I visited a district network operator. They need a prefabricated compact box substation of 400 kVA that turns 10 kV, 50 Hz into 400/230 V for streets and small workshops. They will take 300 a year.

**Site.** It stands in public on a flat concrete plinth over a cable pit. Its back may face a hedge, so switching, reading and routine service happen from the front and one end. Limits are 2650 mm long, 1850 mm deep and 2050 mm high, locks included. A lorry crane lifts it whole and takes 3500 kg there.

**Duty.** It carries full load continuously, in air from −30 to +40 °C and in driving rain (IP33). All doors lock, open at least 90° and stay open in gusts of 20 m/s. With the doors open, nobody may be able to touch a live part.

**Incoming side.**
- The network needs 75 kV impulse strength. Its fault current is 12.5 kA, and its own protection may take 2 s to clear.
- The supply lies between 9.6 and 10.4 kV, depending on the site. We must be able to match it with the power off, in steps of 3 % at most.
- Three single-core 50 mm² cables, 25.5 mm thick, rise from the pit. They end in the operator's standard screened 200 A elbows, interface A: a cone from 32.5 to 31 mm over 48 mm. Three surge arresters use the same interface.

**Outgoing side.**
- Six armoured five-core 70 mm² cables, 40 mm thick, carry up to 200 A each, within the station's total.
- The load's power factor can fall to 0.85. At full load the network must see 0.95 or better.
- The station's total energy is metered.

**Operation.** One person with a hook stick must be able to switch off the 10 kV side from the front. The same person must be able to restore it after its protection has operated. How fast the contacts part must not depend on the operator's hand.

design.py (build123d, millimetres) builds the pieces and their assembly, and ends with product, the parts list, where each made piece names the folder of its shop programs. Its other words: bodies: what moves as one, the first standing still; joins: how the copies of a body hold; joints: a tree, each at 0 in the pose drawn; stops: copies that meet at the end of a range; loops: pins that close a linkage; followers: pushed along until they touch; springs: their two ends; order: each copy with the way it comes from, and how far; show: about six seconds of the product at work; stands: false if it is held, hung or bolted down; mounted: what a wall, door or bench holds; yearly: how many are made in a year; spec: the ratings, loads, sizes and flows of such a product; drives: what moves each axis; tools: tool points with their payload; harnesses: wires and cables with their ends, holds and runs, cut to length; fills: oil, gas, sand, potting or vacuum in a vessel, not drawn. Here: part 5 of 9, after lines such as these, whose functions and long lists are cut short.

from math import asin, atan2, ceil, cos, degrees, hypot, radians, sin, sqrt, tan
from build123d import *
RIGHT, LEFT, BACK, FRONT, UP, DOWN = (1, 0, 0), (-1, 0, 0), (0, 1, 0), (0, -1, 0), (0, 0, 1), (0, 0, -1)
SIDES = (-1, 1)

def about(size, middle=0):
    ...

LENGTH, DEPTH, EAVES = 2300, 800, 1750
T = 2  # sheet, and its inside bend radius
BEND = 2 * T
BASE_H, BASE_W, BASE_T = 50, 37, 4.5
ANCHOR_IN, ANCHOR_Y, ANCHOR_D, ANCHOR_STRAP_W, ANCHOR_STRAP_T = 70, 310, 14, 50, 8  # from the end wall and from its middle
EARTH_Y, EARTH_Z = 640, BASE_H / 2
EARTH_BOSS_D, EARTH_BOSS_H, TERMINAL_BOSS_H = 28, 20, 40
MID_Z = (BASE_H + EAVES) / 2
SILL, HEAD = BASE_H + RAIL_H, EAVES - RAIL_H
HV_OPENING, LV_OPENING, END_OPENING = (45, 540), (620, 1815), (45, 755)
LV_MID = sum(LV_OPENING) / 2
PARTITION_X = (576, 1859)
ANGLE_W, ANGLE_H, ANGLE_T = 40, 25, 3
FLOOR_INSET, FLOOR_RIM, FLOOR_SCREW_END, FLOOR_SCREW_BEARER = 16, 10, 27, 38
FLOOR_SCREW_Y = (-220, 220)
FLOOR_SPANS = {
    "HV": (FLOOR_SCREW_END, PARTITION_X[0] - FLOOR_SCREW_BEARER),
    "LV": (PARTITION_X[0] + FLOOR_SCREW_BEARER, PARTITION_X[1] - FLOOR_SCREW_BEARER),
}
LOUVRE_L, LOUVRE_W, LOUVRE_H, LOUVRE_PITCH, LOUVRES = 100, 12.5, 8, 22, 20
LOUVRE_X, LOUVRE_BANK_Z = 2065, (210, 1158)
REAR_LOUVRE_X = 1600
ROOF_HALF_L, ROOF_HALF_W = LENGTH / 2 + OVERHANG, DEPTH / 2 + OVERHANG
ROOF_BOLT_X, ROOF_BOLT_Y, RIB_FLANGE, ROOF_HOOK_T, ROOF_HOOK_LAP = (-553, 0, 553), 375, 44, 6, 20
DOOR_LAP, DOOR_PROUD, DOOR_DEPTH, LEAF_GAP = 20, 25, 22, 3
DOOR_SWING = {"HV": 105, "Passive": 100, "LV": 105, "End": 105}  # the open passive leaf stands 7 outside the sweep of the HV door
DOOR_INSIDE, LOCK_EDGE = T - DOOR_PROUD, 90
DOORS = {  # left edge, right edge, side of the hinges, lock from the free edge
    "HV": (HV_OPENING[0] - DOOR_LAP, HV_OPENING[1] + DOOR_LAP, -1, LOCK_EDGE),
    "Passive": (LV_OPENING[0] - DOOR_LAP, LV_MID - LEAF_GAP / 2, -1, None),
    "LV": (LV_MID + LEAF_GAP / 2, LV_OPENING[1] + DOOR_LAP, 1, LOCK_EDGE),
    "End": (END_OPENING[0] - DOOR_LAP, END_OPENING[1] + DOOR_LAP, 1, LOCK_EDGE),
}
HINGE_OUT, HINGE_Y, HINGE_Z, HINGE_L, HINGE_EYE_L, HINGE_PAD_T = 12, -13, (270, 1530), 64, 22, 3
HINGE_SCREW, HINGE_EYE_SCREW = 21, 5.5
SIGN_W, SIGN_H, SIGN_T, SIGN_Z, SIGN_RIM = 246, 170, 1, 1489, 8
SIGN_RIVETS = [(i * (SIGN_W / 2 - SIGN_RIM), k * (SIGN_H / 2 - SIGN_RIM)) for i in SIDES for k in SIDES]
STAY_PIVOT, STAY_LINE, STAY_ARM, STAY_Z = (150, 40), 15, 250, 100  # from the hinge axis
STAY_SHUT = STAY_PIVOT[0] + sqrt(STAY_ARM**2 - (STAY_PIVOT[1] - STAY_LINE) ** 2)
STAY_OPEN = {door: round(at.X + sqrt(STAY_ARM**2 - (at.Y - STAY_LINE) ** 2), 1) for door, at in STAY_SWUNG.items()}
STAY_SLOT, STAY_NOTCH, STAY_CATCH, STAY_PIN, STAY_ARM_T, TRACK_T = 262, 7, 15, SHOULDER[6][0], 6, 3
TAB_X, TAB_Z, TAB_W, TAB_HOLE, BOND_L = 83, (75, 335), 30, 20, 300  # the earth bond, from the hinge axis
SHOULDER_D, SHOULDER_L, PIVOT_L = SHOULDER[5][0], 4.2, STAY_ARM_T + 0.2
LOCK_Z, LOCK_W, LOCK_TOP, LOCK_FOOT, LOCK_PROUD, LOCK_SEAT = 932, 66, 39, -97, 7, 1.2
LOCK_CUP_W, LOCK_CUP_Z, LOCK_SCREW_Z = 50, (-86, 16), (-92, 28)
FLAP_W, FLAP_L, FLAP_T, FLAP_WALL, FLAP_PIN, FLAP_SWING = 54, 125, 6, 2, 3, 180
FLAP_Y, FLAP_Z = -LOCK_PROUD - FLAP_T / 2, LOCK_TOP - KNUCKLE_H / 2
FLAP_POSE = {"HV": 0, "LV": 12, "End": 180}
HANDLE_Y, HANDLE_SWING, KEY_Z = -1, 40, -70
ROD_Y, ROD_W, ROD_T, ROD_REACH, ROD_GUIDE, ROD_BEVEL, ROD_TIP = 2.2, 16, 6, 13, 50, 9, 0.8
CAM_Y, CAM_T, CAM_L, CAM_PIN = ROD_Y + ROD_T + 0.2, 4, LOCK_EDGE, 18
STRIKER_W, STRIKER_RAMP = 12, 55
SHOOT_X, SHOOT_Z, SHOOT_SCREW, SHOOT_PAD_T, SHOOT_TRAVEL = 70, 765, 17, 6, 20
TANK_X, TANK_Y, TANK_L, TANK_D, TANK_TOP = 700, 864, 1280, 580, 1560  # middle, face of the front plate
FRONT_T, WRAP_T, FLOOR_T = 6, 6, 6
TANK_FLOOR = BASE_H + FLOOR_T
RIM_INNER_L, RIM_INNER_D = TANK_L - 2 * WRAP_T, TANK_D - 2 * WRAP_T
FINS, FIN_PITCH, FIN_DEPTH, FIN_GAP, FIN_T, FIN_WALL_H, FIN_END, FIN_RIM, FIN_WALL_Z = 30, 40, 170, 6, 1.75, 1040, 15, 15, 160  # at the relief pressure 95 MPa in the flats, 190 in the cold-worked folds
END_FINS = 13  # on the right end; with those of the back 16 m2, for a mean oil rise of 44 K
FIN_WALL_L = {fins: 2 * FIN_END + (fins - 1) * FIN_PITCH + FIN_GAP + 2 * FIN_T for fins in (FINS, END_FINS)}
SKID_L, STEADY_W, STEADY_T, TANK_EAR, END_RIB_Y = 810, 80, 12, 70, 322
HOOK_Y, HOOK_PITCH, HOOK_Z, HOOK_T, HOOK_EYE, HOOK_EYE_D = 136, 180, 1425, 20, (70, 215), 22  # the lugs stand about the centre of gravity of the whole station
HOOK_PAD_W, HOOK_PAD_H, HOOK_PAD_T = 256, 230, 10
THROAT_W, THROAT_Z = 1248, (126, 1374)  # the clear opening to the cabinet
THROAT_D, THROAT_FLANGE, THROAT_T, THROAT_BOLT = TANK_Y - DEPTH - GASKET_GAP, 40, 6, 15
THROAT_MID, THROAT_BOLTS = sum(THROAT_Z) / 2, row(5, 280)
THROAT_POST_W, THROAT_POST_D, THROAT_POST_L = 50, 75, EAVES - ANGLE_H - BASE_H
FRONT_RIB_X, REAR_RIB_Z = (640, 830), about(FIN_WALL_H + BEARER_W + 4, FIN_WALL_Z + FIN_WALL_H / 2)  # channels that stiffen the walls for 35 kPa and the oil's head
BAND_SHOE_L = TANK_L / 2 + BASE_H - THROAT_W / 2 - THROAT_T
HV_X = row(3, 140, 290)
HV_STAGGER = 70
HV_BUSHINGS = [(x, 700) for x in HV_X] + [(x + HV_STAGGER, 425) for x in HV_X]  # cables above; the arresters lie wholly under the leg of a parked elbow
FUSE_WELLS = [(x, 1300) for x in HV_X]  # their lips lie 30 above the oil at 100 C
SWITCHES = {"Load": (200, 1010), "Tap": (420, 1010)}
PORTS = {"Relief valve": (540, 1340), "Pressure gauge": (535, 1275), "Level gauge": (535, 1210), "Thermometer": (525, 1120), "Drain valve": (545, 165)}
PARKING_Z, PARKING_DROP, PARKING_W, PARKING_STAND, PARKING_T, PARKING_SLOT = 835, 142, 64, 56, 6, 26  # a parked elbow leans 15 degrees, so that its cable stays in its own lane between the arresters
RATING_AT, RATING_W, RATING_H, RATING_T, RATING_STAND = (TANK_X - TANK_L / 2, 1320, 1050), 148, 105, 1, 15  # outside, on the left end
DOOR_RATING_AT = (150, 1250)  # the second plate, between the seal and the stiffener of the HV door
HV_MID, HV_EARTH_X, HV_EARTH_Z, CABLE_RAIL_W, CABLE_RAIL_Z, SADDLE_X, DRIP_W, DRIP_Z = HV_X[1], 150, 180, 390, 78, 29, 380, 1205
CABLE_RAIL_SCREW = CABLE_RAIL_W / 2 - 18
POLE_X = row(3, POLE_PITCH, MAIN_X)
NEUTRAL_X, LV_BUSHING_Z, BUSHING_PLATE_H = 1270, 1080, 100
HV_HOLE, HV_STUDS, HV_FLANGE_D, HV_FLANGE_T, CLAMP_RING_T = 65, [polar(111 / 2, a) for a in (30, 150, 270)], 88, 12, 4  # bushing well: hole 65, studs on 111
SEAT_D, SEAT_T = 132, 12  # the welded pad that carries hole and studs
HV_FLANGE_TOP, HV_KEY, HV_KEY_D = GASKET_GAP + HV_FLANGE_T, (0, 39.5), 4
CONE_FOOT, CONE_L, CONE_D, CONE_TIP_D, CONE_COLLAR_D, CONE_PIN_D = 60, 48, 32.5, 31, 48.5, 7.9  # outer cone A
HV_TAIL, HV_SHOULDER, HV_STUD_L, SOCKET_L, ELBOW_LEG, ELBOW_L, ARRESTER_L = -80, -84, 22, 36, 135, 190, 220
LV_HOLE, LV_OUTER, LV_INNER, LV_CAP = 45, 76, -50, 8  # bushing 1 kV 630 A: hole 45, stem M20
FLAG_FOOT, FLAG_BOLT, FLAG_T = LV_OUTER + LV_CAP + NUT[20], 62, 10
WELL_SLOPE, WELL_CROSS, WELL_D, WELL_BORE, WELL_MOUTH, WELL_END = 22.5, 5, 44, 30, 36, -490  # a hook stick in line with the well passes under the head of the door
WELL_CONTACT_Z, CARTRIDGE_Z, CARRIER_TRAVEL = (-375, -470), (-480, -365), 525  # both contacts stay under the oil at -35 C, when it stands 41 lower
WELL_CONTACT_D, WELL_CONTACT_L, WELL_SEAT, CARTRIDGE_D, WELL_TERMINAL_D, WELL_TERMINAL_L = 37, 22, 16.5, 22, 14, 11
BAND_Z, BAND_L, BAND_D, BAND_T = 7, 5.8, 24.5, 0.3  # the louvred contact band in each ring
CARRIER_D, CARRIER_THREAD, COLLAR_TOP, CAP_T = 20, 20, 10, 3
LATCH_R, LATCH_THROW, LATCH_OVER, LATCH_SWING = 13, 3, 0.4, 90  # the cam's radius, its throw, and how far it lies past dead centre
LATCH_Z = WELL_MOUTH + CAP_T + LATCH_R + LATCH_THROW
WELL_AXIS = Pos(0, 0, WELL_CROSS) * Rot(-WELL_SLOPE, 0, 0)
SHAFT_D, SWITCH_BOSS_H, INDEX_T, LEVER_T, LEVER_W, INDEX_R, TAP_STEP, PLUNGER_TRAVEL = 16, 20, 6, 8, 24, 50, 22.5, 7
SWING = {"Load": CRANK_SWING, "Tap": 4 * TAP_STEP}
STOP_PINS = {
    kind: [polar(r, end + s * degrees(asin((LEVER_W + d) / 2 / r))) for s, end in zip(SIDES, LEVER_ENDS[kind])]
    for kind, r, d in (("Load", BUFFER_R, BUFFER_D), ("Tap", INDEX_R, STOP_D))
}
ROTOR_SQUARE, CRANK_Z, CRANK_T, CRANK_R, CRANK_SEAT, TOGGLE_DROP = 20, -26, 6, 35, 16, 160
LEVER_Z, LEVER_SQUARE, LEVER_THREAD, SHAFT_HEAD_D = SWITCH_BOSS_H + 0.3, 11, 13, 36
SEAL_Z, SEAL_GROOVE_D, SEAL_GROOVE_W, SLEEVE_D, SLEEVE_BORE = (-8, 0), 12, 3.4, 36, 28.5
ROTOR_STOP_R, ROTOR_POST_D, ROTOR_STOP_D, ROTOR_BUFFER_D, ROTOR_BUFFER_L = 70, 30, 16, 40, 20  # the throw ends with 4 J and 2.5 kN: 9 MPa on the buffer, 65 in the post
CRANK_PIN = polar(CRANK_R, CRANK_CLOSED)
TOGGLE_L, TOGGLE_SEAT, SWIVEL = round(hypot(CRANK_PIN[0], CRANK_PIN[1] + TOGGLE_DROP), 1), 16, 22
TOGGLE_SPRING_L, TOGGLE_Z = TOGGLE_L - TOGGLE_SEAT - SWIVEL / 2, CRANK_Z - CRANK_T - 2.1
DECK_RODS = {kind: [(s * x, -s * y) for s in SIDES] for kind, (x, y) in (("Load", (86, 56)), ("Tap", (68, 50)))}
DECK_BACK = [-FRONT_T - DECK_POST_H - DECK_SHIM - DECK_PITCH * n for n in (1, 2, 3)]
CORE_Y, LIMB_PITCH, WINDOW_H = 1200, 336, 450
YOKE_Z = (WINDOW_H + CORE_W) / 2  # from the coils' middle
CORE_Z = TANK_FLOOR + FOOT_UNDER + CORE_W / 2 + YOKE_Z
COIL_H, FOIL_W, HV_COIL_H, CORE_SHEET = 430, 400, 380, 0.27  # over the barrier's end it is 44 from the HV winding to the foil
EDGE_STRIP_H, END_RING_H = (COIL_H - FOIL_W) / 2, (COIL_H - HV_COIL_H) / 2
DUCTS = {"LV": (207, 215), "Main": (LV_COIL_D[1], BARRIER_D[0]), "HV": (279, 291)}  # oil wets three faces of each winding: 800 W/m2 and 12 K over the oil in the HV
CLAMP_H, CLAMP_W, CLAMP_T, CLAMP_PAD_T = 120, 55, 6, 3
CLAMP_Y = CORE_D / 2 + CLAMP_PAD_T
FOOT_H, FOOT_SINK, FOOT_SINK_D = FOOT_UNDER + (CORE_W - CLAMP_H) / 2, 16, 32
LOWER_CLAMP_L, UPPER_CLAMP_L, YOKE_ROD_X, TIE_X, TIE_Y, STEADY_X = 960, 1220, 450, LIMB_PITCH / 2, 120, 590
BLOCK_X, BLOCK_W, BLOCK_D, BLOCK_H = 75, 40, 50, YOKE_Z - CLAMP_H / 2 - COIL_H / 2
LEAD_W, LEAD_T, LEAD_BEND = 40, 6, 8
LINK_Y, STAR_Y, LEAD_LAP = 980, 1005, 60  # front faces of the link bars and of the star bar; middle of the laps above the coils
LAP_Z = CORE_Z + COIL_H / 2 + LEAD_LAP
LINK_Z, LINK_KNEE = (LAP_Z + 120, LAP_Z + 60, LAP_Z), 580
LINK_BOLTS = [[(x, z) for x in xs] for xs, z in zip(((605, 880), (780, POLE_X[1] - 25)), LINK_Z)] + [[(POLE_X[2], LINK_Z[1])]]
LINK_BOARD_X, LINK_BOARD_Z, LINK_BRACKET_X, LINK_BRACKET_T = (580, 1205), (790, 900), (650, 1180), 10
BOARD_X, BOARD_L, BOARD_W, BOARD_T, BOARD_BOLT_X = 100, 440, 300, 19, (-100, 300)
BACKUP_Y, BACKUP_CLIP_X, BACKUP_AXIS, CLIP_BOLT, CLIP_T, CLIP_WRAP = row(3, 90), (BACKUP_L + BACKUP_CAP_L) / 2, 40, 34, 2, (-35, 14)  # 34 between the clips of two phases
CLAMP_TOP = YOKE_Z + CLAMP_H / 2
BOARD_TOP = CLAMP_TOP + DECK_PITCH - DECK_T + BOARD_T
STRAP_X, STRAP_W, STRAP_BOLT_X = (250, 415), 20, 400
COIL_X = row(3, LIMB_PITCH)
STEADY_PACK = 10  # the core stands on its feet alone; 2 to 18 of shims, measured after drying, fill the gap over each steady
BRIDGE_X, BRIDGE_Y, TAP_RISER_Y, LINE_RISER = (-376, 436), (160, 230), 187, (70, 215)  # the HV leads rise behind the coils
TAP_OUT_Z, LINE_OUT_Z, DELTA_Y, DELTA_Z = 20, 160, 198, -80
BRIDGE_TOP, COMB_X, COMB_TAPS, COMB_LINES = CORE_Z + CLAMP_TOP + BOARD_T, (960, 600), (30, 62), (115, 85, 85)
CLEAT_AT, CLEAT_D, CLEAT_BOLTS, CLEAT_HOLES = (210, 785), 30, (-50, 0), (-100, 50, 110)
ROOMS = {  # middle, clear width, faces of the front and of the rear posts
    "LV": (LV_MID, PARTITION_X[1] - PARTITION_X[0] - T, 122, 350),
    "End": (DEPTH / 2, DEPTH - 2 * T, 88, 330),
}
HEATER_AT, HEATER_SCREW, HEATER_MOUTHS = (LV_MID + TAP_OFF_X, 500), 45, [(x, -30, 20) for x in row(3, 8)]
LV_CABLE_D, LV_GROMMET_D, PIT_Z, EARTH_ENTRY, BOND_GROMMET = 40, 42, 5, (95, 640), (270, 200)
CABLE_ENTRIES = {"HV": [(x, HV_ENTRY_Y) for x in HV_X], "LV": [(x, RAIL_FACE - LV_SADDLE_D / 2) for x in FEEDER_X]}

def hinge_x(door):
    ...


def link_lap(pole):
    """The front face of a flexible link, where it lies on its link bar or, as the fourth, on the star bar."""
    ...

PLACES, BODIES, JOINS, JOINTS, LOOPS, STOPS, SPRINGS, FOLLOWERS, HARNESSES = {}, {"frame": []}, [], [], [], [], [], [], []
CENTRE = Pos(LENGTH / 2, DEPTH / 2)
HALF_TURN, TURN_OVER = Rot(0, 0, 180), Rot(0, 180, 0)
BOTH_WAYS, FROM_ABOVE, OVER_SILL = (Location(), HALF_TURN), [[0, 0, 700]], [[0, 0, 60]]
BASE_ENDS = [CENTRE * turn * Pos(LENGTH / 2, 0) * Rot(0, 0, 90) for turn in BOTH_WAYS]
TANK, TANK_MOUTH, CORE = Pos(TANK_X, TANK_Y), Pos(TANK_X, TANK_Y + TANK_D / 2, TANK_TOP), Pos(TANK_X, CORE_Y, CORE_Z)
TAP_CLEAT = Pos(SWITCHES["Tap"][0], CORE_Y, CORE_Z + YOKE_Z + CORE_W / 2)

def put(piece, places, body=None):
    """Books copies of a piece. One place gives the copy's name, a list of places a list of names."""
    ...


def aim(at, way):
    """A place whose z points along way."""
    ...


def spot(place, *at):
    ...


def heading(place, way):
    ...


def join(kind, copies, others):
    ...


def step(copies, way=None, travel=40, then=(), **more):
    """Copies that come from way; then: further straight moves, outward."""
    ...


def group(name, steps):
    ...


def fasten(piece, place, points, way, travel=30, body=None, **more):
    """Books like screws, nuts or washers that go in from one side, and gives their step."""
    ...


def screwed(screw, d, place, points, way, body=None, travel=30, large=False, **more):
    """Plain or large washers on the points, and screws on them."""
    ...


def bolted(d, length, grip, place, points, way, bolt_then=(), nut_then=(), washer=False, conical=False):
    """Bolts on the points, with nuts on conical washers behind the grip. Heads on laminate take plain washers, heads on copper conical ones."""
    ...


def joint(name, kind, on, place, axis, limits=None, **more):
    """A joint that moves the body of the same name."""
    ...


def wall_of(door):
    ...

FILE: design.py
def stay_pivot(door):
    return wall_of(door) * Pos(hinge_x(door) - DOORS[door][2] * STAY_PIVOT[0], HINGE_Y + STAY_PIVOT[1], STAY_Z)


def earth_tabs(door):
    """On the sill and on the leaf, their screws pointing away from the hinge."""
    hand = DOORS[door][2]
    return [wall_of(door) * Pos(hinge_x(door) - hand * TAB_X, y, z) * Rot(0, -hand * 90, 0) for y, z in zip((T, DOOR_INSIDE), TAB_Z)]


def lay_earth_tab(place, on, body=None):
    tab = put("Earth tab", place, body)
    join("weld", tab, on)
    return step(tab, heading(place, BACK))


def lay_earth_screw(place, body=None):
    return fasten("Combi bolt M6x12", place, [(0, TAB_HOLE, 0)], UP, 20, body)

def lay_body():
    """The welded base and walls."""
    sides = put("Base side", [CENTRE * turn * Pos(0, -DEPTH / 2) for turn in BOTH_WAYS])
    ends = put("Base end", BASE_ENDS)
    bearers = put("Bearer", [Pos(x, DEPTH / 2) for x in PARTITION_X])
    straps = put("Anchor strap", [Pos(x, DEPTH / 2) for x in (ANCHOR_IN, LENGTH - ANCHOR_IN)])
    skids = put("Skid", [Pos(TANK_X + s * LIMB_PITCH, DEPTH + SKID_L / 2) for s in SIDES])
    join("weld", ends + bearers + straps, sides)
    join("weld", skids, sides[1])
    steps = [step(sides[0]), step(bearers + straps, BACK), step(sides[1], BACK), step(skids, BACK)]
    for end, place in zip(ends, BASE_ENDS):
        boss = fasten("Terminal boss", place, [(EARTH_Y - DEPTH / 2, BASE_T, EARTH_Z)], BACK, 50)
        join("weld", boss["put"], end)
        steps += [step(end, heading(place, FRONT), 60), boss]
    floor = put("End floor", Pos(PARTITION_X[1] + T / 2 + FLOOR_INSET, DEPTH / 2, BASE_H))
    join("weld", floor, [bearers[1], ends[0]])
    steps.append(step(floor, UP))

    partitions = [put(piece, Pos(x, 0)) for piece, x in zip(("HV partition", "End partition"), PARTITION_X)]
    end_wall, mullion = put("End wall", Location()), put("Mullion", Pos(HV_OPENING[1], 0))
    panel, rear = put("Louvre panel", Pos(LENGTH, 0)), put("Rear panel", Pos(LENGTH, DEPTH))
    header, rear_sill = put("Rear header", Pos(TANK_X, DEPTH, THROAT_Z[1])), put("Rear sill", Pos(TANK_X, DEPTH, THROAT_Z[0]) * TURN_OVER)
    for sheet, others in (
        (partitions[0], [bearers[0], mullion, header]), (partitions[1], [bearers[1], panel, rear]), (end_wall, [ends[1], header]),
        (mullion, sides[0]), (panel, sides[0]), (rear, [sides[1], header]), (rear_sill, sides[1]),
    ):
        join("weld", sheet, others)  # stitch welds
    steps += [step(partitions, UP), step(end_wall, UP), step(mullion, FRONT), step(panel, FRONT, 80), step(rear, BACK, 80), step([header, rear_sill], BACK)]

    sills = {}
    for room, opening, under in (("HV", HV_OPENING, sides[0]), ("LV", LV_OPENING, sides[0]), ("End", END_OPENING, ends[0])):
        middle = wall_of(room) * Pos(sum(opening) / 2, 0)
        rails = put(f"{room} door rail", [middle * Pos(0, 0, BASE_H), middle * Pos(0, 0, EAVES) * TURN_OVER])
        join("weld", rails[0], under)
        sills[room] = rails[0]
        steps.append(step(rails, heading(middle, FRONT)))
    angles = put("Top angle", [CENTRE * turn * Pos(0, T - DEPTH / 2, EAVES) for turn in BOTH_WAYS])
    join("weld", angles[0], [end_wall, mullion, panel, "HV door rail-2", "LV door rail-2"])
    join("weld", angles[1], [end_wall, header, rear])
    end_angles = put("End angle", [place * Pos(0, T, EAVES) for place in BASE_ENDS])
    join("weld", end_angles, angles)
    join("weld", end_angles[0], "End door rail-2")
    join("weld", end_angles[1], end_wall)
    posts = [
        put(f"{side} throat post", Pos(TANK_X, DEPTH - T, BASE_H + THROAT_POST_L / 2) * turn * Pos(THROAT_W / 2 + THROAT_POST_W, 0))
        for side, turn in (("Left", TURN_OVER), ("Right", Location()))
    ]
    for post, wall in zip(posts, (end_wall, rear)):
        join("weld", post, [wall, sides[1], angles[1]])
    shrouds = [put(f"{room} shroud", wall_of(room) * Pos(ROOMS[room][0], 0)) for room in ROOMS]
    join("weld", shrouds, angles[0])  # stitch welds
    join("weld", shrouds[1], end_angles[0])

    bank_middle = ((LOUVRES - 1) * LOUVRE_PITCH + LOUVRE_W) / 2
    for wall, face in ((panel, Pos(LOUVRE_X, 0)), (rear, Pos(REAR_LOUVRE_X, DEPTH) * HALF_TURN), (end_wall, Pos(0, DEPTH / 2) * Rot(0, 0, -90))):
        screens = put("Vent screen", [face * Pos(0, T, z + bank_middle) for z in LOUVRE_BANK_Z])
        join("weld", screens, wall)  # spot welds
        steps.append(step(screens, heading(face, BACK)))
    for door in DOORS:
        bracket = put("Stay bracket", stay_pivot(door))
        join("weld", bracket, sills.get(door, sills["LV"]))
        steps += [lay_earth_tab(earth_tabs(door)[0], sills.get(door, sills["LV"])), step(bracket, UP)]
    return steps + [step(posts, FRONT), group("front angle", [step(angles[0]), step(shrouds, DOWN)]), step("@front angle", UP), step(angles[1], UP), step(end_angles, UP)]


def lay_grommets(kind, sheet, points, way):
    grommets = fasten(f"{kind} grommet", Location(), points, way, 20)
    join("snap", grommets["put"], sheet)
    return grommets


def lay_floors():
    steps = [fasten("Combi bolt M12x20", BASE_ENDS[1], [(EARTH_Y - DEPTH / 2, BASE_T + TERMINAL_BOSS_H, EARTH_Z)], BACK)]
    for room, span in FLOOR_SPANS.items():
        floor = put(f"{room} floor", Pos(span[0], DEPTH / 2, BASE_H))
        tilt = {"at": [0, FLOOR_INSET, BASE_H + 50], "axis": RIGHT, "angle": 45}  # down between the top angles with its rear edge raised
        steps.append(step(floor, turn=tilt, path=[[0, 100, 0], [26, 0, 0], [0, 0, EAVES]]))
        steps.append(fasten("Screw M6x12", Pos(0, DEPTH / 2, BASE_H + T), [(x, y, 0) for x in span for y in FLOOR_SCREW_Y], UP, then=[[25, 0, 0]]))
        steps.append(lay_grommets(room, floor, [(x, y, BASE_H) for x, y in CABLE_ENTRIES[room]], UP))
    rail, heater = aim((HV_MID, DEPTH - T, CABLE_RAIL_Z), FRONT), Pos(*HEATER_AT, BASE_H + T)
    steps += [lay_grommets("Earth", "HV floor-1", [(*EARTH_ENTRY, BASE_H)], UP), step(put("Heater", heater), UP), fasten("Tapping screw 4.2x9.5", heater, [(s * HEATER_SCREW, 0, 3) for s in SIDES], UP)]
    for place, floor in zip(BASE_ENDS, ("End floor-1", "HV floor-1")):
        steps.append(lay_grommets("Blind", floor, [tuple(spot(place, s * ANCHOR_Y, ANCHOR_IN, BASE_H)) for s in SIDES], UP))
        steps.append(fasten("Combi bolt M12x20", place, [(EARTH_Y - DEPTH / 2, 0, EARTH_Z)], FRONT))
    return steps + [step(put("Cable rail", rail), UP, 80), fasten("Screw M6x12", rail, [(s * CABLE_RAIL_SCREW, 0, -T) for s in SIDES], DOWN)]


def lay_roof():
    top = CENTRE * Pos(0, 0, EAVES)
    slopes, soffits = (put(piece, [top * turn for turn in BOTH_WAYS]) for piece in ("Roof skin", "Soffit"))
    ribs = put("Roof rib", [top * Pos(x - RIB_FLANGE / 2, 0) for x in ROOF_BOLT_X])
    gables = put("Gable", [top * turn * Pos(-ROOF_HALF_L, 0) for turn in BOTH_WAYS])
    for pair in (slopes, *zip(soffits, slopes)):
        join("weld", *pair)
    join("weld", ribs + gables, slopes)
    steps, roof = [], [step(slopes[0]), step(slopes[1], FRONT), step(soffits, DOWN)]
    for rib, x in zip(ribs, ROOF_BOLT_X):
        nuts = fasten("Clinch nut M6", top, [(x, -ROOF_BOLT_Y, T)], UP, 10)
        join("press", nuts["put"], rib)
        steps.append(group(rib.lower(), [step(rib), nuts]))
        roof.append(step("@" + rib.lower(), RIGHT, ROOF_HALF_L - x + 50))
    hooks = put("Roof hook", [top * Pos(x, DEPTH / 2 - T - ANGLE_W) for x in ROOF_BOLT_X])
    for pair in zip(hooks, ribs):
        join("weld", *pair)
    steps += [group("roof", roof + [step(gables[0], LEFT, 60), step(gables[1], RIGHT, 60), step(hooks, DOWN)]), step("@roof", FRONT, ROOF_HOOK_LAP + 3, [[0, 0, 100]])]
    leaves_open = {copy: [0, -700, 0] for body, copies in BODIES.items() if body.startswith(("LV", "Passive")) or "shoot" in body for copy in copies}
    way_in = [[40, 0, 0], [0, 0, -60], [0, -200, 0]]
    steps.append(fasten("Combi bolt M6x16", top, [(x, -ROOF_BOLT_Y, -ANGLE_T) for x in ROOF_BOLT_X], DOWN, 22, then=way_in, aside=leaves_open))
    return steps


def unlocked(door):
    """The moves that free a door."""
    if door == "Passive":
        return {**unlocked("LV"), "LV door": DOOR_SWING["LV"], "upper shoot bolt": SHOOT_TRAVEL, "lower shoot bolt": SHOOT_TRAVEL}
    return {f"{door} flap": FLAP_SWING - FLAP_POSE[door], f"{door} handle": HANDLE_SWING, f"{door} lock": 90}


def lock_line(door):
    """On the wall's face, at the foot of the lock's upright centre line."""
    left, right, hand, lock = DOORS[door]
    return wall_of(door) * Pos(left + lock if hand > 0 else right - lock, 0)


def lay_striker(door, on, body=None):
    striker = put("Striker", lock_line(door) * Pos(-DOORS[door][2] * (LOCK_EDGE - DOOR_LAP + BEND + STRIKER_W / 2), T, LOCK_Z), body)
    join("weld", striker, on)
    return step(striker, heading(wall_of(door), (DOORS[door][2], 0, 0)), 60)


def lay_lock(door, leaf):
    """A covered swing handle with cam and rods. Gives the steps on the raw, the coated and the hung door."""
    body, turning, swinging, flapping = f"{door} door", f"{door} lock", f"{door} handle", f"{door} flap"
    line = lock_line(door)
    at, inward, outward = line * Pos(0, -DOOR_PROUD, LOCK_Z), heading(line, BACK), heading(line, FRONT)
    pivot, pose, free = at * Pos(0, FLAP_Y, FLAP_Z), FLAP_POSE[door], unlocked(door)
    case, flap = put("Lock case", at, body), put("Lock flap", pivot * Rot(-pose, 0, 0), flapping)
    spindle, handle, cylinder = put("Lock spindle", at, turning), put("Lock handle", at, swinging), put("Lock cylinder", at, swinging)
    unit = [case, flap, spindle, handle, cylinder] + ([put("Keys", at, swinging)] if door == "LV" else [])
    label = put("Lock label", at * Pos(0, 0, LOCK_TOP), body)
    join("glue", label, leaf)
    hub = line * Pos(0, CAM_Y, LOCK_Z)
    cam = put("Lock cam", hub * (TURN_OVER if DOORS[door][2] > 0 else Location()), turning)
    joint(flapping, "hinge", body, pivot, LEFT, (-pose, FLAP_SWING - pose) if door != "LV" else (0, FLAP_SWING - pose), holds_by=[flap, case])
    joint(turning, "hinge", body, at, BACK, (0, 90), after={k: free[k] for k in (flapping, swinging)}, holds_by=[spindle, case])
    joint(swinging, "hinge", turning, at * Pos(0, HANDLE_Y), LEFT, (0, HANDLE_SWING), after={flapping: free[flapping]}, holds_by=[handle, spindle])

    guides, rods, pins = [], [], []
    for s, end, edge, turn in ((1, "Upper", HEAD, Location()), (-1, "Lower", SILL, TURN_OVER)):
        name, pin = f"{door} {end.lower()} rod", line * Pos(s * CAM_PIN, ROD_Y, LOCK_Z + s * CAM_PIN)
        guide = line * Pos(s * CAM_PIN, 0, edge - s * ROD_GUIDE)
        guides.append(put("Rod guide", guide, body))
        rods.append(step(put(f"{end} lock rod", pin * turn, name), (0, 0, -s), 80, [heading(line, (0, 50, 0))]))
        pins.append(fasten("Shoulder screw", pin, [(0, ROD_T + SHOULDER_L, 0)], BACK, 50, name))
        joint(name, "hinge", turning, pin, BACK)
        LOOPS.append({"type": "slot", "between": [name, body], "at": spot(guide, 0, ROD_Y + ROD_T / 2, T / 2), "axis": inward, "along": UP})
    join("weld", guides, leaf)
    return [step(guides, inward)], [
        step(label, outward, 20),
        step(put("Lock gasket", at, body), outward, 10),
        step(unit, outward, 60),
        fasten("Screw M4x8", at, [(0, T, z) for z in LOCK_SCREW_Z], BACK, body=body),
    ], [
        *rods,
        step(cam, inward, 50, [heading(line, (DOORS[door][2] * 60, 0, 0))]),
        *screwed("Combi bolt M5x10", 5, hub, [(0, CAM_T, 0)], BACK, turning, 50, large=True),
        *pins,
    ]


def lay_passive_fittings(leaf):
    """Astragal and shoot bolts. Gives the steps on the raw, the coated and the hung leaf."""
    body = "Passive door"
    astragal = put("Astragal", Pos(LV_MID, 0, MID_Z), body)
    join("weld", astragal, leaf)
    welded, latches = [step(astragal, BACK), lay_striker("LV", astragal, body)], []
    for s, end, turn in ((1, "upper", Location()), (-1, "lower", TURN_OVER)):
        name, at = f"{end} shoot bolt", Pos(LV_MID - SHOOT_X, 0, MID_Z + s * SHOOT_Z) * turn
        pad = put("Shoot bolt pad", at * Pos(0, DOOR_INSIDE), body)
        join("weld", pad, leaf)
        unit = [put("Shoot bolt case", at, body), put("Shoot bolt", at, name)]
        joint(name, "slide", body, at * Pos(0, ROD_Y + 5), DOWN, (0, SHOOT_TRAVEL), holds_by=unit)
        welded.append(step(pad, BACK))
        latches += [step(unit, BACK, 65), fasten("Screw M5x8", at, [(k * SHOOT_SCREW, DOOR_INSIDE + SHOOT_PAD_T + 3, 0) for k in SIDES], BACK, 70, body)]
    return welded, [], latches


def lay_stay(door, track):
    """Gives the steps before and after the door is hung."""
    name, hand, pivot = f"{door} stay", DOORS[door][2], stay_pivot(door)
    lying = pivot * Pos(0, 0, 0.1) * Rot(0, 0, degrees(atan2(STAY_LINE - STAY_PIVOT[1], -hand * (STAY_SHUT - STAY_PIVOT[0]))))
    inward = [heading(pivot, (0, 50, 0))]
    before = [step(put("Stay arm", lying, name), UP), fasten("Stay pivot screw", pivot, [(0, 0, PIVOT_L)], UP)]
    after = [
        fasten("Wave washer", lying, [(STAY_ARM, 0, STAY_ARM_T + 0.5 + TRACK_T)], UP, 15, name, then=inward),
        fasten("Stay slide screw", lying, [(STAY_ARM, 0, STAY_ARM_T + SHOULDER_L)], UP, 15, name, then=inward),
    ]
    joint(name, "hinge", "frame", pivot, UP)
    LOOPS.append({"type": "slot", "between": [f"{door} door", name], "at": spot(lying, STAY_ARM, 0, STAY_ARM_T + 2), "axis": UP, "along": heading(pivot, RIGHT)})
    STOPS.append({"joint": f"{door} door", "at": DOOR_SWING[door], "between": [track, after[-1]["put"][0]]})
    return before, after


def with_door_open(door, steps):
    """Leads the fittings of a hung door in through its own doorway."""
    wall, fitted = wall_of(door), [copy for s in steps for copy in s["put"]]
    leaf = [copy for body, copies in BODIES.items() if body.startswith(door) and "stay" not in body for copy in copies if copy not in fitted]
    for s in steps:
        piece, number = s["put"][0].rsplit("-", 1)
        if piece != "Hinge pad":
            moves = s.get("path") or [[v * s["travel"] for v in s.pop("from")]]
            s.pop("travel", None)
            rise = 70 if PLACES[piece][int(number) - 1].position.Z < LOCK_Z else -70
            s.update(path=[*moves, [0, 0, rise], heading(wall, (0, -250, 0))], aside={copy: heading(wall, (0, -700, 0)) for copy in leaf})
            leaf = leaf + s["put"] * (piece != "Screw M5x12")
    return steps


def lay_door(door):
    left, right, hand, lock = DOORS[door]
    body, wall = f"{door} door", wall_of(door)
    middle, axis = wall * Pos((left + right) / 2, 0), wall * Pos(hinge_x(door), HINGE_Y)
    inward, outward = heading(wall, BACK), heading(wall, FRONT)
    leaf, (sill_tab, tab) = put(body, middle, body), earth_tabs(door)
    joint(body, "hinge", "frame", axis * Pos(0, 0, HINGE_Z[0]), (0, 0, hand), (0, DOOR_SWING[door]), after=unlocked(door))
    stiffener, seal = (put(piece, middle * Pos(0, DOOR_INSIDE, MID_Z), body) for piece in ("Door stiffener", f"{door} door seal"))
    track = put("Stay track", axis * Pos(-hand * (STAY_OPEN[door] + STAY_SLOT / 2), STAY_LINE, STAY_Z + STAY_ARM_T + 0.6), body)
    join("weld", [stiffener, track], leaf)  # spot welds
    join("glue", seal, leaf)
    welded, fitted, latches = lay_lock(door, leaf) if lock else lay_passive_fittings(leaf)
    aside, hung = [step(leaf), step([stiffener, track], inward), *welded, lay_earth_tab(tab, leaf, body), lay_earth_screw(tab, body)], []
    for z in HINGE_Z:
        at = axis * Pos(0, 0, z) * (Location() if hand > 0 else TURN_OVER)
        aside += [
            step([put("Hinge fork", at), put("Hinge eye", at, body)], heading(at, RIGHT), 20),
            fasten("Screw M5x8", at, [(-HINGE_OUT - T, 0, s * HINGE_EYE_SCREW) for s in SIDES], LEFT, 15, body),
        ]
        hung += [step(put("Hinge pad", at), UP, 70), fasten("Screw M5x12", at, [(0, T - HINGE_Y, s * HINGE_SCREW) for s in SIDES], BACK, 55, then=[heading(at, (-45, 0, 0))])]
    if lock:
        sign = middle * Pos(0, -DOOR_PROUD, SIGN_Z)
        aside += [step(put("Warning plate", sign, body), outward, 20), fasten("Rivet 4x3", sign, [(u, -SIGN_T, v) for u, v in SIGN_RIVETS], FRONT, body=body)]
    if door == "HV":
        plate = put("Door rating plate", wall * Pos(DOOR_RATING_AT[0], DOOR_INSIDE, DOOR_RATING_AT[1]), body)
        join("glue", plate, leaf)
        aside.append(step(plate, inward, 20))
    stay, slider = lay_stay(door, track)
    return [lay_earth_screw(sill_tab), *stay, group(body, [*aside, step(seal, inward, 60), *fitted]), step("@" + body, outward, 100), *with_door_open(door, hung + latches + slider)]


def on_tank(x, z):
    """A place on the tank's front plate: z outward, y up."""
    return aim((x, TANK_Y, z), FRONT)


def on_seat(x, z):
    return on_tank(x, z) * Pos(0, 0, SEAT_T)


def throat_sides():
    return [TANK * Pos(0, 0, THROAT_MID) * Rot(0, angle, 0) * Pos(0, 0, THROAT_W / 2) for angle in range(0, 360, 90)]


def lay_tank():
    """The oil-tight weldment."""
    floor, front, wrap = put("Tank floor", TANK * Pos(0, 0, BASE_H)), put("Tank front", TANK), put("Tank wrap", TANK)
    right_end = TANK * Pos(TANK_L / 2, TANK_D / 2) * Rot(0, 0, -90)
    fins = put("Fin wall", TANK * Pos(-FIN_WALL_L[FINS] / 2, TANK_D, FIN_WALL_Z))
    end_fins = put("End fin wall", right_end * Pos(-FIN_WALL_L[END_FINS] / 2, 0, FIN_WALL_Z))
    long_rims = put("Long rim", [TANK_MOUTH * turn * Pos(0, RIM_INNER_D / 2) for turn in BOTH_WAYS])
    short_rims = put("Short rim", [TANK_MOUTH * turn * Pos(RIM_INNER_L / 2, 0) for turn in BOTH_WAYS])
    brackets = [put(piece, CORE * turn * Pos(RIM_INNER_L / 2, 0, YOKE_Z - CLAMP_H / 2 - STEADY_PACK)) for piece, turn in zip(("Steady beam", "Steady bracket"), BOTH_WAYS)]
    slung = [TANK * Pos(0, HOOK_Y, HOOK_Z) * turn * Pos(TANK_L / 2, 0) for turn in BOTH_WAYS]
    pads, hooks = put("Hook pad", slung), put("Lifting hook", [at * Pos(HOOK_PAD_T, y) for at in slung for y in about(HOOK_PITCH)])
    for n, pad in enumerate(pads):
        join("weld", hooks[2 * n:2 * n + 2], pad)
    pegs = put("Floor peg", [Pos(TANK_X + s * LIMB_PITCH, CORE_Y, TANK_FLOOR) for s in SIDES])
    tips = [Pos(0, FIN_DEPTH, FIN_WALL_Z + FIN_WALL_H / 2) * turn * Pos(0, 0, FIN_WALL_H / 2 - FIN_RIM) for turn in (Location(), TURN_OVER)]
    ties, end_ties = put("Fin tie", [TANK * Pos(0, TANK_D) * tip for tip in tips]), put("End fin tie", [right_end * tip for tip in tips])
    rear_ribs = put("Rear band", [TANK * aim((0, TANK_D, z), BACK) * Rot(0, 0, 90) for z in REAR_RIB_Z])
    bands = put("End band", [TANK * aim((s * TANK_L / 2, 0, z), (s, 0, 0)) * Rot(0, 0, -90) for s in SIDES for z in REAR_RIB_Z])
    corners = put("Corner plate", [TANK * Pos(s * TANK_L / 2, TANK_D, z) * Rot(0, 0, 90 - 45 * s) for s in SIDES for z in REAR_RIB_Z])
    for corner, *belt in zip(corners, bands, 2 * rear_ribs):
        join("weld", belt, corner)
    end_rib = put("End rib", TANK * aim((-TANK_L / 2, END_RIB_Y, sum(REAR_RIB_Z) / 2), LEFT))
    join("weld", end_rib, bands[:2])
    rating = put("Rating bracket", aim(RATING_AT, LEFT))
    join("weld", [front, wrap, *pegs], floor)
    join("weld", [front, fins, end_fins, long_rims[0], *short_rims, *brackets, *pads, *rear_ribs, *bands, end_rib, rating], wrap)
    join("weld", ties, fins)
    join("weld", end_ties, end_fins)
    join("weld", short_rims, long_rims)
    steps = [
        step(floor), step(pegs, UP), step(front, UP), step(wrap, UP), step([fins, *rear_ribs], BACK), step(ties, BACK), step(brackets, UP),
        step(corners[:2], LEFT), step(corners[2:], RIGHT), step([pads[0], end_fins, *bands[2:]], RIGHT), step(end_ties, RIGHT), step([pads[1], *bands[:2], rating], LEFT), step(end_rib, LEFT, 60),
        step(long_rims, UP), step(short_rims, UP), step(hooks[:2], RIGHT, 60), step(hooks[2:], LEFT, 60),
    ]
    for turn, long_rim, short_rim in zip(BOTH_WAYS, long_rims, short_rims):
        stops = put("Gasket stop", [TANK_MOUTH * turn * Pos(s * RIM_INNER_L / 4, RIM_INNER_D / 2) for s in SIDES] + [TANK_MOUTH * turn * Pos(RIM_INNER_L / 2, 0) * Rot(0, 0, -90)])
        join("weld", stops[:2], long_rim)
        join("weld", stops[2], short_rim)
        steps.append(step(stops, UP))

    outside = put("Port boss", [on_tank(*at) for at in PORTS.values()]) + put("Earth boss", [on_tank(HV_MID + s * HV_EARTH_X, HV_EARTH_Z) for s in SIDES])
    outside += put("Bushing seat", [on_seat(*at) for at in HV_BUSHINGS + FUSE_WELLS]) + [put("Drip tray", on_tank(HV_MID, DRIP_Z))]
    switch_bosses = put("Switch boss", [on_tank(*at) for at in SWITCHES.values()])
    outside += put("Earth boss", [on_tank(x + HV_STAGGER, PARKING_Z) for x in HV_X[::2]]) + put("Tank rib", [on_tank(x, THROAT_MID) for x in FRONT_RIB_X])
    plates = [put(piece, on_tank(*at) * Pos(0, 0, SWITCH_BOSS_H - INDEX_T)) for piece, at in zip(("Stop plate", "Index plate"), SWITCHES.values())]
    inside = put("Deck post", [on_tank(*SWITCHES["Load"]) * aim((*rod, -FRONT_T), DOWN) for rod in DECK_RODS["Load"]])
    inside += put("Deck post", [on_tank(*CLEAT_AT) * aim((x, 0, -FRONT_T), DOWN) for x in CLEAT_BOLTS])
    inside += [put(piece, on_tank(*SWITCHES["Load"]) * aim((0, y, -FRONT_T), DOWN)) for piece, y in (("Toggle post", -TOGGLE_DROP), ("Rotor stop", ROTOR_STOP_R))]
    inside.append(put("Drain pipe", on_tank(*PORTS["Drain valve"])))
    outside.append(put("Bushing plate", on_tank(POLE_X[0], LV_BUSHING_Z)))
    throat, bars = put("Throat angle", throat_sides()), put("Throat bar", [side * Pos(0, -THROAT_D) for side in throat_sides()])
    join("weld", [long_rims[1], *outside, *switch_bosses, *inside, *throat], front)
    for pair in zip(plates + bars, switch_bosses + throat):
        join("weld", *pair)
    tray_ends = put("Tray end", [on_tank(x, DRIP_Z) for x in about(DRIP_W + T, HV_MID)])
    join("weld", tray_ends, "Drip tray-1")
    steps += [step(outside + switch_bosses, FRONT), step(plates + tray_ends, FRONT), step(inside, BACK)]
    shoes = put("Band shoe", [TANK * aim((s * (THROAT_W / 2 + THROAT_T + BAND_SHOE_L / 2), -BASE_H, z), BACK) * Rot(0, 0, 90) for s in SIDES for z in REAR_RIB_Z])
    for shoe, *ends in zip(shoes, bands, [throat[n] for n in (3, 3, 1, 1)]):
        join("weld", ends, shoe)
    return steps + [*[step(side, FRONT, 70) for side in throat], step(shoes[:2], LEFT, 70), step(shoes[2:], RIGHT, 70), step(bars, FRONT)]


def lay_coil(phase):
    """Gives the group of one limb's windings, and its leads to the star bar and to the bushing."""
    at, under = CORE * Pos(COIL_X[phase], 0), CLAMP_Y + CLAMP_W / 2
    former, low, barrier, high = (put(piece, at) for piece in ("Coil former", "LV winding", "Barrier", "HV winding"))
    ducts = {kind: put(f"{kind} duct ladder", at) for kind in DUCTS}
    leads = [put(piece, at * Pos(0, 0, COIL_H / 2)) for piece in ("Star lead", "Phase lead")]
    start = put("Start lead", at * Pos(LINE_RISER[0], 0, HV_COIL_H / 2))
    sleeve, strips = put("Start sleeve", PLACES["Start lead"][-1]), put("Edge strip", [at * Pos(0, 0, z) for z in about(FOIL_W + EDGE_STRIP_H)])
    join("glue", sleeve, start)
    join("glue", [former, ducts["LV"], ducts["Main"], *strips], low)  # resin-dotted paper, cured in the drying oven
    join("glue", [ducts["Main"], high], barrier)
    join("glue", ducts["HV"], high)
    join("weld", leads, low)  # TIG, along the 400 of the foil's start and finish
    join("solder", start, high)  # brazed to the first turn
    steps = [step(former), *[step(layer, UP, COIL_H + 10) for layer in (strips[0], low, strips[1], ducts["LV"], ducts["Main"], barrier)]]
    steps += [group(high.lower(), [step(high), step(start, UP), step(sleeve, in_place="wound")]), step("@" + high.lower(), UP, COIL_H + 10), step(ducts["HV"], DOWN, COIL_H + 10)]
    for s in SIDES:
        end_ring, level = put("End ring", at * Pos(0, 0, s * (COIL_H - END_RING_H) / 2)), at * Pos(0, 0, s * (COIL_H + BLOCK_H) / 2)
        blocks = [put("Pressure bar", level * Pos(0, under))]
        blocks += put("Pressure block", [level * Pos(i * BLOCK_X, -under) for i in SIDES]) if s > 0 else [put("Pressure bar", level * Pos(0, -under))]
        join("glue", [high, *blocks], end_ring)
        steps += [step(end_ring, (0, 0, s)), step(blocks, (0, 0, s))]
    carrier = put("Lead block", at * Pos(0, 0, DELTA_Z))
    join("glue", carrier, high)  # under the coil's outer band
    return group(f"coil {phase + 1}", [*steps, *[step(bar, UP, COIL_H + 10) for bar in leads[::-1]], step(carrier, BACK)]), leads


def lay_clamps(piece, s):
    at = CORE * Pos(0, 0, s * YOKE_Z)
    places = [at * turn * Pos(0, CLAMP_Y) for turn in BOTH_WAYS]
    web, pads, clamps = CLAMP_Y + CLAMP_T, put("Clamp pad", places), put(piece, places)
    rear, front = [step(clamps[0], BACK)], [step(clamps[1], FRONT, 25)]
    if s > 0:
        strap = [step(put("Core strap", places[0]), FRONT), *bolted(8, 20, CLAMP_PAD_T + CLAMP_T, places[0], [(STRAP_BOLT_X, -CLAMP_PAD_T, 0)], FRONT)]
        rear = [group("earthed clamp", [step(clamps[0]), *strap]), step("@earthed clamp", BACK)]
        arms = put("Link bracket", [Pos(x, CORE_Y - TIE_Y, CORE_Z + CLAMP_TOP) for x in LINK_BRACKET_X]) + [put("Tap foot", Pos(SWITCHES["Tap"][0], TANK_Y - DECK_BACK[1], CORE_Z + CLAMP_TOP))]
        join("weld", arms, clamps[1])
        front = [group("front clamp", [step(clamps[1]), step(arms, UP)]), step("@front clamp", FRONT, 25)]
    return [
        step(pads, (0, 0, s), 150), *rear, *front,
        fasten("Threaded rod M12x220", at, [(k * YOKE_ROD_X, 110, 0) for k in SIDES], BACK, 230),
        *[fasten("Combi nut M12", at, [(k * YOKE_ROD_X, i * web, 0) for k in SIDES], (0, i, 0)) for i in SIDES],
    ]


def lay_links(phase_leads, star):
    """Rigid bars on a board, each with a short flexible end for its bushing."""
    bars = [put(f"Link bar L{n + 1}", Pos(TANK_X + x, LINK_Y, LAP_Z)) for n, x in enumerate(COIL_X)]
    links = put("Bushing link", [Pos(*link_lap(pole)) for pole in range(3)]) + [put("Neutral link", Pos(*link_lap(3)))]
    for pair in (*zip(bars, phase_leads), *zip(links, (*bars, star))):
        join("solder", *pair)  # silver-brazed by torch
    return [
        step(bars, BACK, 15), step(links, FRONT),
        step(put("Link board", Pos(LINK_BOARD_X[0], LINK_Y + LEAD_T, LINK_BOARD_Z[0])), UP, 130),
        fasten("Combi bolt M10x30", Pos(0, LINK_Y + LEAD_T, LINK_Z[1]), [(x, 0, 0) for x in LINK_BRACKET_X], FRONT, 35),
        *bolted(8, 40, LEAD_T + BOARD_T, Pos(0, LINK_Y), [(x, 0, z) for bolts in LINK_BOLTS for x, z in bolts], FRONT, conical=True),
    ]

def lay_active_part():
    """Core, coils, clamps, LV leads, tap switch and backup fuses, which are dried and tanked as one."""
    yokes = put("Yoke", [CORE * turn * Pos(0, 0, -YOKE_Z) for turn in (Location(), TURN_OVER)])
    limbs = put("Outer limb", [CORE * turn * Pos(LIMB_PITCH, 0) for turn in BOTH_WAYS]) + [put("Middle limb", CORE)]
    join("glue", limbs, yokes)  # the strips interleave in step laps, which the clamps hold and varnish seals
    steps, leads = [step(yokes[0]), step(limbs, UP, 200), *lay_clamps("Lower clamp", -1)], []
    feet = Pos(TANK_X, CORE_Y, TANK_FLOOR)
    steps.append(step(put("Core foot", [feet * Pos(s * LIMB_PITCH, 0) for s in SIDES]), DOWN))
    steps += bolted(12, 65, FOOT_H - FOOT_SINK + CLAMP_T, feet, [(i * LIMB_PITCH, k * TIE_Y, FOOT_SINK) for i in SIDES for k in SIDES], DOWN)
    for phase in range(3):
        coil, pair = lay_coil(phase)
        steps += [coil, step("@" + coil["group"], UP, 700)]
        leads.append(pair)
    top, ties = CLAMP_TOP, [(i * TIE_X, k * TIE_Y, 0) for i in SIDES for k in SIDES]
    star = put("Star bar", Pos(NEUTRAL_X, STAR_Y, LAP_Z))
    star_leads, phase_leads = zip(*leads)
    join("solder", star_leads, star)  # silver-brazed by torch
    barriers = put("Phase barrier", [CORE * Pos(x, 0) for x in about(LIMB_PITCH)])
    join("glue", barriers, yokes[0])
    steps.append(step(barriers, UP, WINDOW_H))
    steps += [step(yokes[1], UP, 200), *lay_clamps("Upper clamp", 1), fasten("Threaded rod M12x770", CORE * Pos(0, 0, 385), ties, UP, 780)]
    steps += [*[fasten("Combi nut M12", CORE * Pos(0, 0, s * top), ties, (0, 0, s)) for s in SIDES], step(star, FRONT, 10, FROM_ABOVE), *lay_links(phase_leads, star), *lay_tap_switch()]

    stand, posts = BOARD_TOP - top, [(x, s * TIE_Y, 0) for x in BOARD_BOLT_X for s in SIDES]
    board = CORE * Pos(BOARD_X, 0, top + stand)
    clips = put("Fuse clip", [board * Pos(0, y) * turn * Pos(BACKUP_CLIP_X, 0) for y in BACKUP_Y for turn in BOTH_WAYS])
    fuses = put("Backup fuse", [board * aim((0, y, BACKUP_AXIS), RIGHT) for y in BACKUP_Y])
    for n, fuse in enumerate(fuses):
        join("snap", fuse, clips[2 * n:2 * n + 2])
    terminals = [(s * (BACKUP_CLIP_X + CLIP_BOLT), y, CLIP_T) for y in BACKUP_Y for s in SIDES]
    bridge, combs, cleat = put("Lead bridge", CORE * Pos(0, 0, top)), put("Lead comb", [Pos(x, CORE_Y, BRIDGE_TOP) for x in COMB_X]), put("Tap cleat", TAP_CLEAT)
    combs.append(put("Line comb", Pos(TANK_X, CORE_Y + BRIDGE_Y[0], BRIDGE_TOP)))
    join("glue", combs, bridge)
    join("glue", cleat, yokes[1])
    return steps + [
        step(bridge, BACK, 80), step([*combs, cleat], UP),
        *bolted(10, 45, BOARD_T + CLAMP_T, CORE * Pos(0, 0, top + BOARD_T), [(-x, TIE_Y, 0) for x in BOARD_BOLT_X], UP, washer=True),
        group("fuse board", [step(put("Fuse board", board)), step(clips, UP), *bolted(8, 35, BOARD_T + CLIP_T, board, terminals, UP)]),
        fasten("Deck pillar", CORE * Pos(0, 0, top), posts, UP),  # of glass-epoxy, like the bolts: no earthed metal comes up to the clips
        *[fasten("Combi nut M10", CORE * Pos(0, 0, top - CLAMP_T), side, DOWN, then=way) for side, way in ((posts[::2], [[0, -45, 0], *FROM_ABOVE]), (posts[1::2], ()))],
        step("@fuse board", UP),
        fasten("Board bolt", CORE * Pos(0, 0, top + stand), posts, UP, 45),
        step(fuses, UP),
    ]


def lay_flanged(at, resin, inserts, way, travel, fittings=(), bailed=False):
    """Resin cast round what the steps in inserts have laid, and clamped over a gasket: a bushing on three studs, a fuse well by three bolts."""
    join("overmould", resin, [copy for insert in inserts for copy in insert["put"]])
    return [
        group(resin.lower(), [*inserts, step(resin, way, travel), *fittings]),
        *([fasten("Threaded rod M10x45", at, [(*stud, 46 - SEAT_T) for stud in HV_STUDS], UP)] if bailed else []),
        step(put("HV gasket", at), FRONT),
        step("@" + resin.lower(), way, travel),
        step(put("Bail ring" if bailed else "Clamp ring", at), FRONT, 120),
        fasten("Combi nut M10" if bailed else "Combi bolt M10x30", at, [(*stud, HV_FLANGE_TOP + CLAMP_RING_T) for stud in HV_STUDS], UP),
    ]


def lay_hv_bushings():
    steps = []
    for at in (on_seat(*at) for at in HV_BUSHINGS):
        conductor, resin, socket = put("HV conductor", at), put("HV bushing", at), put("Contact socket", at * Pos(0, 0, CONE_FOOT + CONE_L))
        join("press", socket, conductor)
        steps += [*lay_flanged(at, resin, [step(conductor)], FRONT, 150, [step(socket, FRONT)], bailed=True), fasten("Combi nut M8", at, [(0, 0, HV_SHOULDER)], DOWN)]
    return steps


def lay_lv_bushings():
    steps = []
    for n, x in enumerate((*POLE_X, NEUTRAL_X), 1):
        at = on_tank(x, LV_BUSHING_Z)
        stem, palm = put("LV stem", at), put("Stem palm", at * Pos(0, 0, LV_INNER))
        join("solder", palm, stem)  # silver-brazed by torch
        steps += [
            group(f"stem {n}", [step(stem), step(palm, BACK), *[step(put(piece, at), FRONT, 200) for piece in ("Inner porcelain", "LV cushion")]]), step(f"@stem {n}", BACK, 145),
            *[step(put(piece, at), FRONT, 200) for piece in ("LV gasket", "Outer porcelain", "Stem seal")],
            fasten("Stem cap", at, [(0, 0, LV_OUTER)], UP, 80), fasten("Brass nut M20", at, [(0, 0, LV_OUTER + LV_CAP)], UP, 80),
            step(put("Flag terminal", at * Pos(0, 0, FLAG_FOOT)), FRONT),
        ]
    return steps


def lay_fuse_carrier(axis, number):
    body, latching, pivot = f"fuse carrier {number}", f"fuse latch {number}", axis * Pos(0, 0, LATCH_Z)
    out, inward = heading(axis, UP), heading(axis, DOWN)
    rod, stem, fuse = (put(piece, axis, body) for piece in ("Fuse carrier", "Carrier stem", "Bayonet fuse"))
    plug = put("Carrier plug", axis * Pos(0, 0, (COLLAR_TOP + WELL_MOUTH) / 2), body)
    cap, latch, pin = put("Carrier cap", axis * Pos(0, 0, WELL_MOUTH), body), put("Carrier latch", pivot, latching), put("Cross pin", pivot * aim((-15, 0, 0), RIGHT), body)
    join("press", pin, stem)
    joint(body, "slide", "frame", axis, UP, (0, CARRIER_TRAVEL), after={**unlocked("HV"), "HV door": DOOR_SWING["HV"], latching: LATCH_SWING}, comes_out=True, holds_by="hand")  # on the hook stick while it is drawn; home, its latch hooks under the well's lug
    joint(latching, "hinge", body, pivot, LEFT, (0, LATCH_SWING), holds_by=[latch, cap])
    STOPS.extend({"joint": latching, "at": limit, "between": [latch, stop]} for limit, stop in ((0, cap), (LATCH_SWING, stem)))
    return [
        group(body, [step(rod), *[step(copy, out, 60) for copy in (stem, plug, cap)], step(fuse, inward)]),
        step("@" + body, out, CARRIER_TRAVEL + 10), step(latch, heading(axis, FRONT), 6, [heading(axis, (0, 0, 60))]), step(pin, RIGHT),
    ]


def lay_fuse_wells():
    steps = []
    for n, at in enumerate(on_seat(*at) for at in FUSE_WELLS):
        axis, seats = at * WELL_AXIS, [(WELL_SEAT, 0, z) for z in WELL_CONTACT_Z]
        well, contacts = put("Fuse well", axis), put("Well contact", [axis * Pos(0, 0, z) for z in WELL_CONTACT_Z])
        springs = put("Contact spring", [axis * Pos(0, 0, z + BAND_Z) for z in WELL_CONTACT_Z])
        terminals = fasten("Well terminal", axis, seats, RIGHT)
        for spring, terminal, contact in zip(springs, terminals["put"], contacts):
            join("snap", spring, contact)
            join("solder", terminal, contact)  # silver-brazed by torch
        steps += [
            *lay_flanged(at, well, [step(contacts), terminals], heading(axis, UP), 50 - WELL_END, [step(spring, heading(axis, way), 290) for spring, way in zip(springs, (UP, DOWN))]),
            fasten("Combi bolt M6x16", axis * Pos(WELL_TERMINAL_L, 0), seats, RIGHT),
            *lay_fuse_carrier(axis, n + 1),
        ]
    return steps


def lay_toggle(at, body):
    """The spring passes dead centre at half travel and throws crank and rotor onto their stops."""
    line = at * Pos(*CRANK_PIN, TOGGLE_Z) * Rot(0, 0, degrees(atan2(-TOGGLE_DROP - CRANK_PIN[1], -CRANK_PIN[0])))
    guide, spring = put("Toggle guide", line, "toggle"), put("Toggle spring", line * aim((TOGGLE_SEAT, 0, 0), RIGHT), "toggle")
    seat = TOGGLE_SEAT + TOGGLE_SPRING_L
    joint("toggle", "hinge", body, line, UP)
    joint("toggle seat", "slide", "toggle", line * Pos(seat + 1, 0), RIGHT)
    LOOPS.append({"between": ["toggle seat", "frame"], "at": spot(line, TOGGLE_L, 0, SWIVEL), "axis": FRONT})
    SPRINGS.append({"copy": spring, "from": ["toggle", spot(line, TOGGLE_SEAT, 0, 0)], "to": ["toggle seat", spot(line, seat, 0, 0)]})
    return [
        group("toggle", [step(guide), step(spring, heading(line, RIGHT), TOGGLE_L), step(put("Toggle swivel", line * Pos(TOGGLE_L, 0), "toggle seat"), heading(line, RIGHT))]),
        step("@toggle", BACK, 60),
        fasten("Shoulder screw", at, [(*CRANK_PIN, CRANK_Z - CRANK_T - SHOULDER_L)], DOWN, body=body),
    ]


def lay_lever(kind, at, turn, shaft_steps, plate, **holding):
    """The sealed shaft goes in from the oil side, and takes its lever between two stop pins."""
    body, arm = f"{kind.lower()} switch", turn * Pos(0, 0, LEVER_Z)
    lever, pins = put("Load lever" if kind == "Load" else "Switch lever", arm, body), put("Stop pin", [at * Pos(*stop, SWITCH_BOSS_H - INDEX_T) for stop in STOP_PINS[kind]])
    limits = (0, SWING[kind]) if kind == "Load" else about(SWING[kind])
    buffers = put("Stop buffer", [at * Pos(*stop, SWITCH_BOSS_H) for stop in STOP_PINS[kind]]) if kind == "Load" else []
    join("press", pins, plate)
    for pair in zip(buffers, pins):
        join("glue", *pair)
    joint(body, "hinge", "frame", at, UP, limits, **holding)
    STOPS.extend({"joint": body, "at": limit, "between": [lever, stop]} for limit, stop in zip(limits, buffers or pins))
    return [
        group(body + " shaft", [*shaft_steps, step(put("O-ring", [at * Pos(0, 0, z) for z in SEAL_Z], body), FRONT)]),
        step(f"@{body} shaft", BACK, 60, [[25, 0, 0], *FROM_ABOVE]), *[step(stops, FRONT) for stops in (pins, buffers) if stops], step(lever, FRONT),
        *screwed("Combi bolt M6x12", 6, arm, [(0, 0, LEVER_T)], UP, body, large=True),
    ]
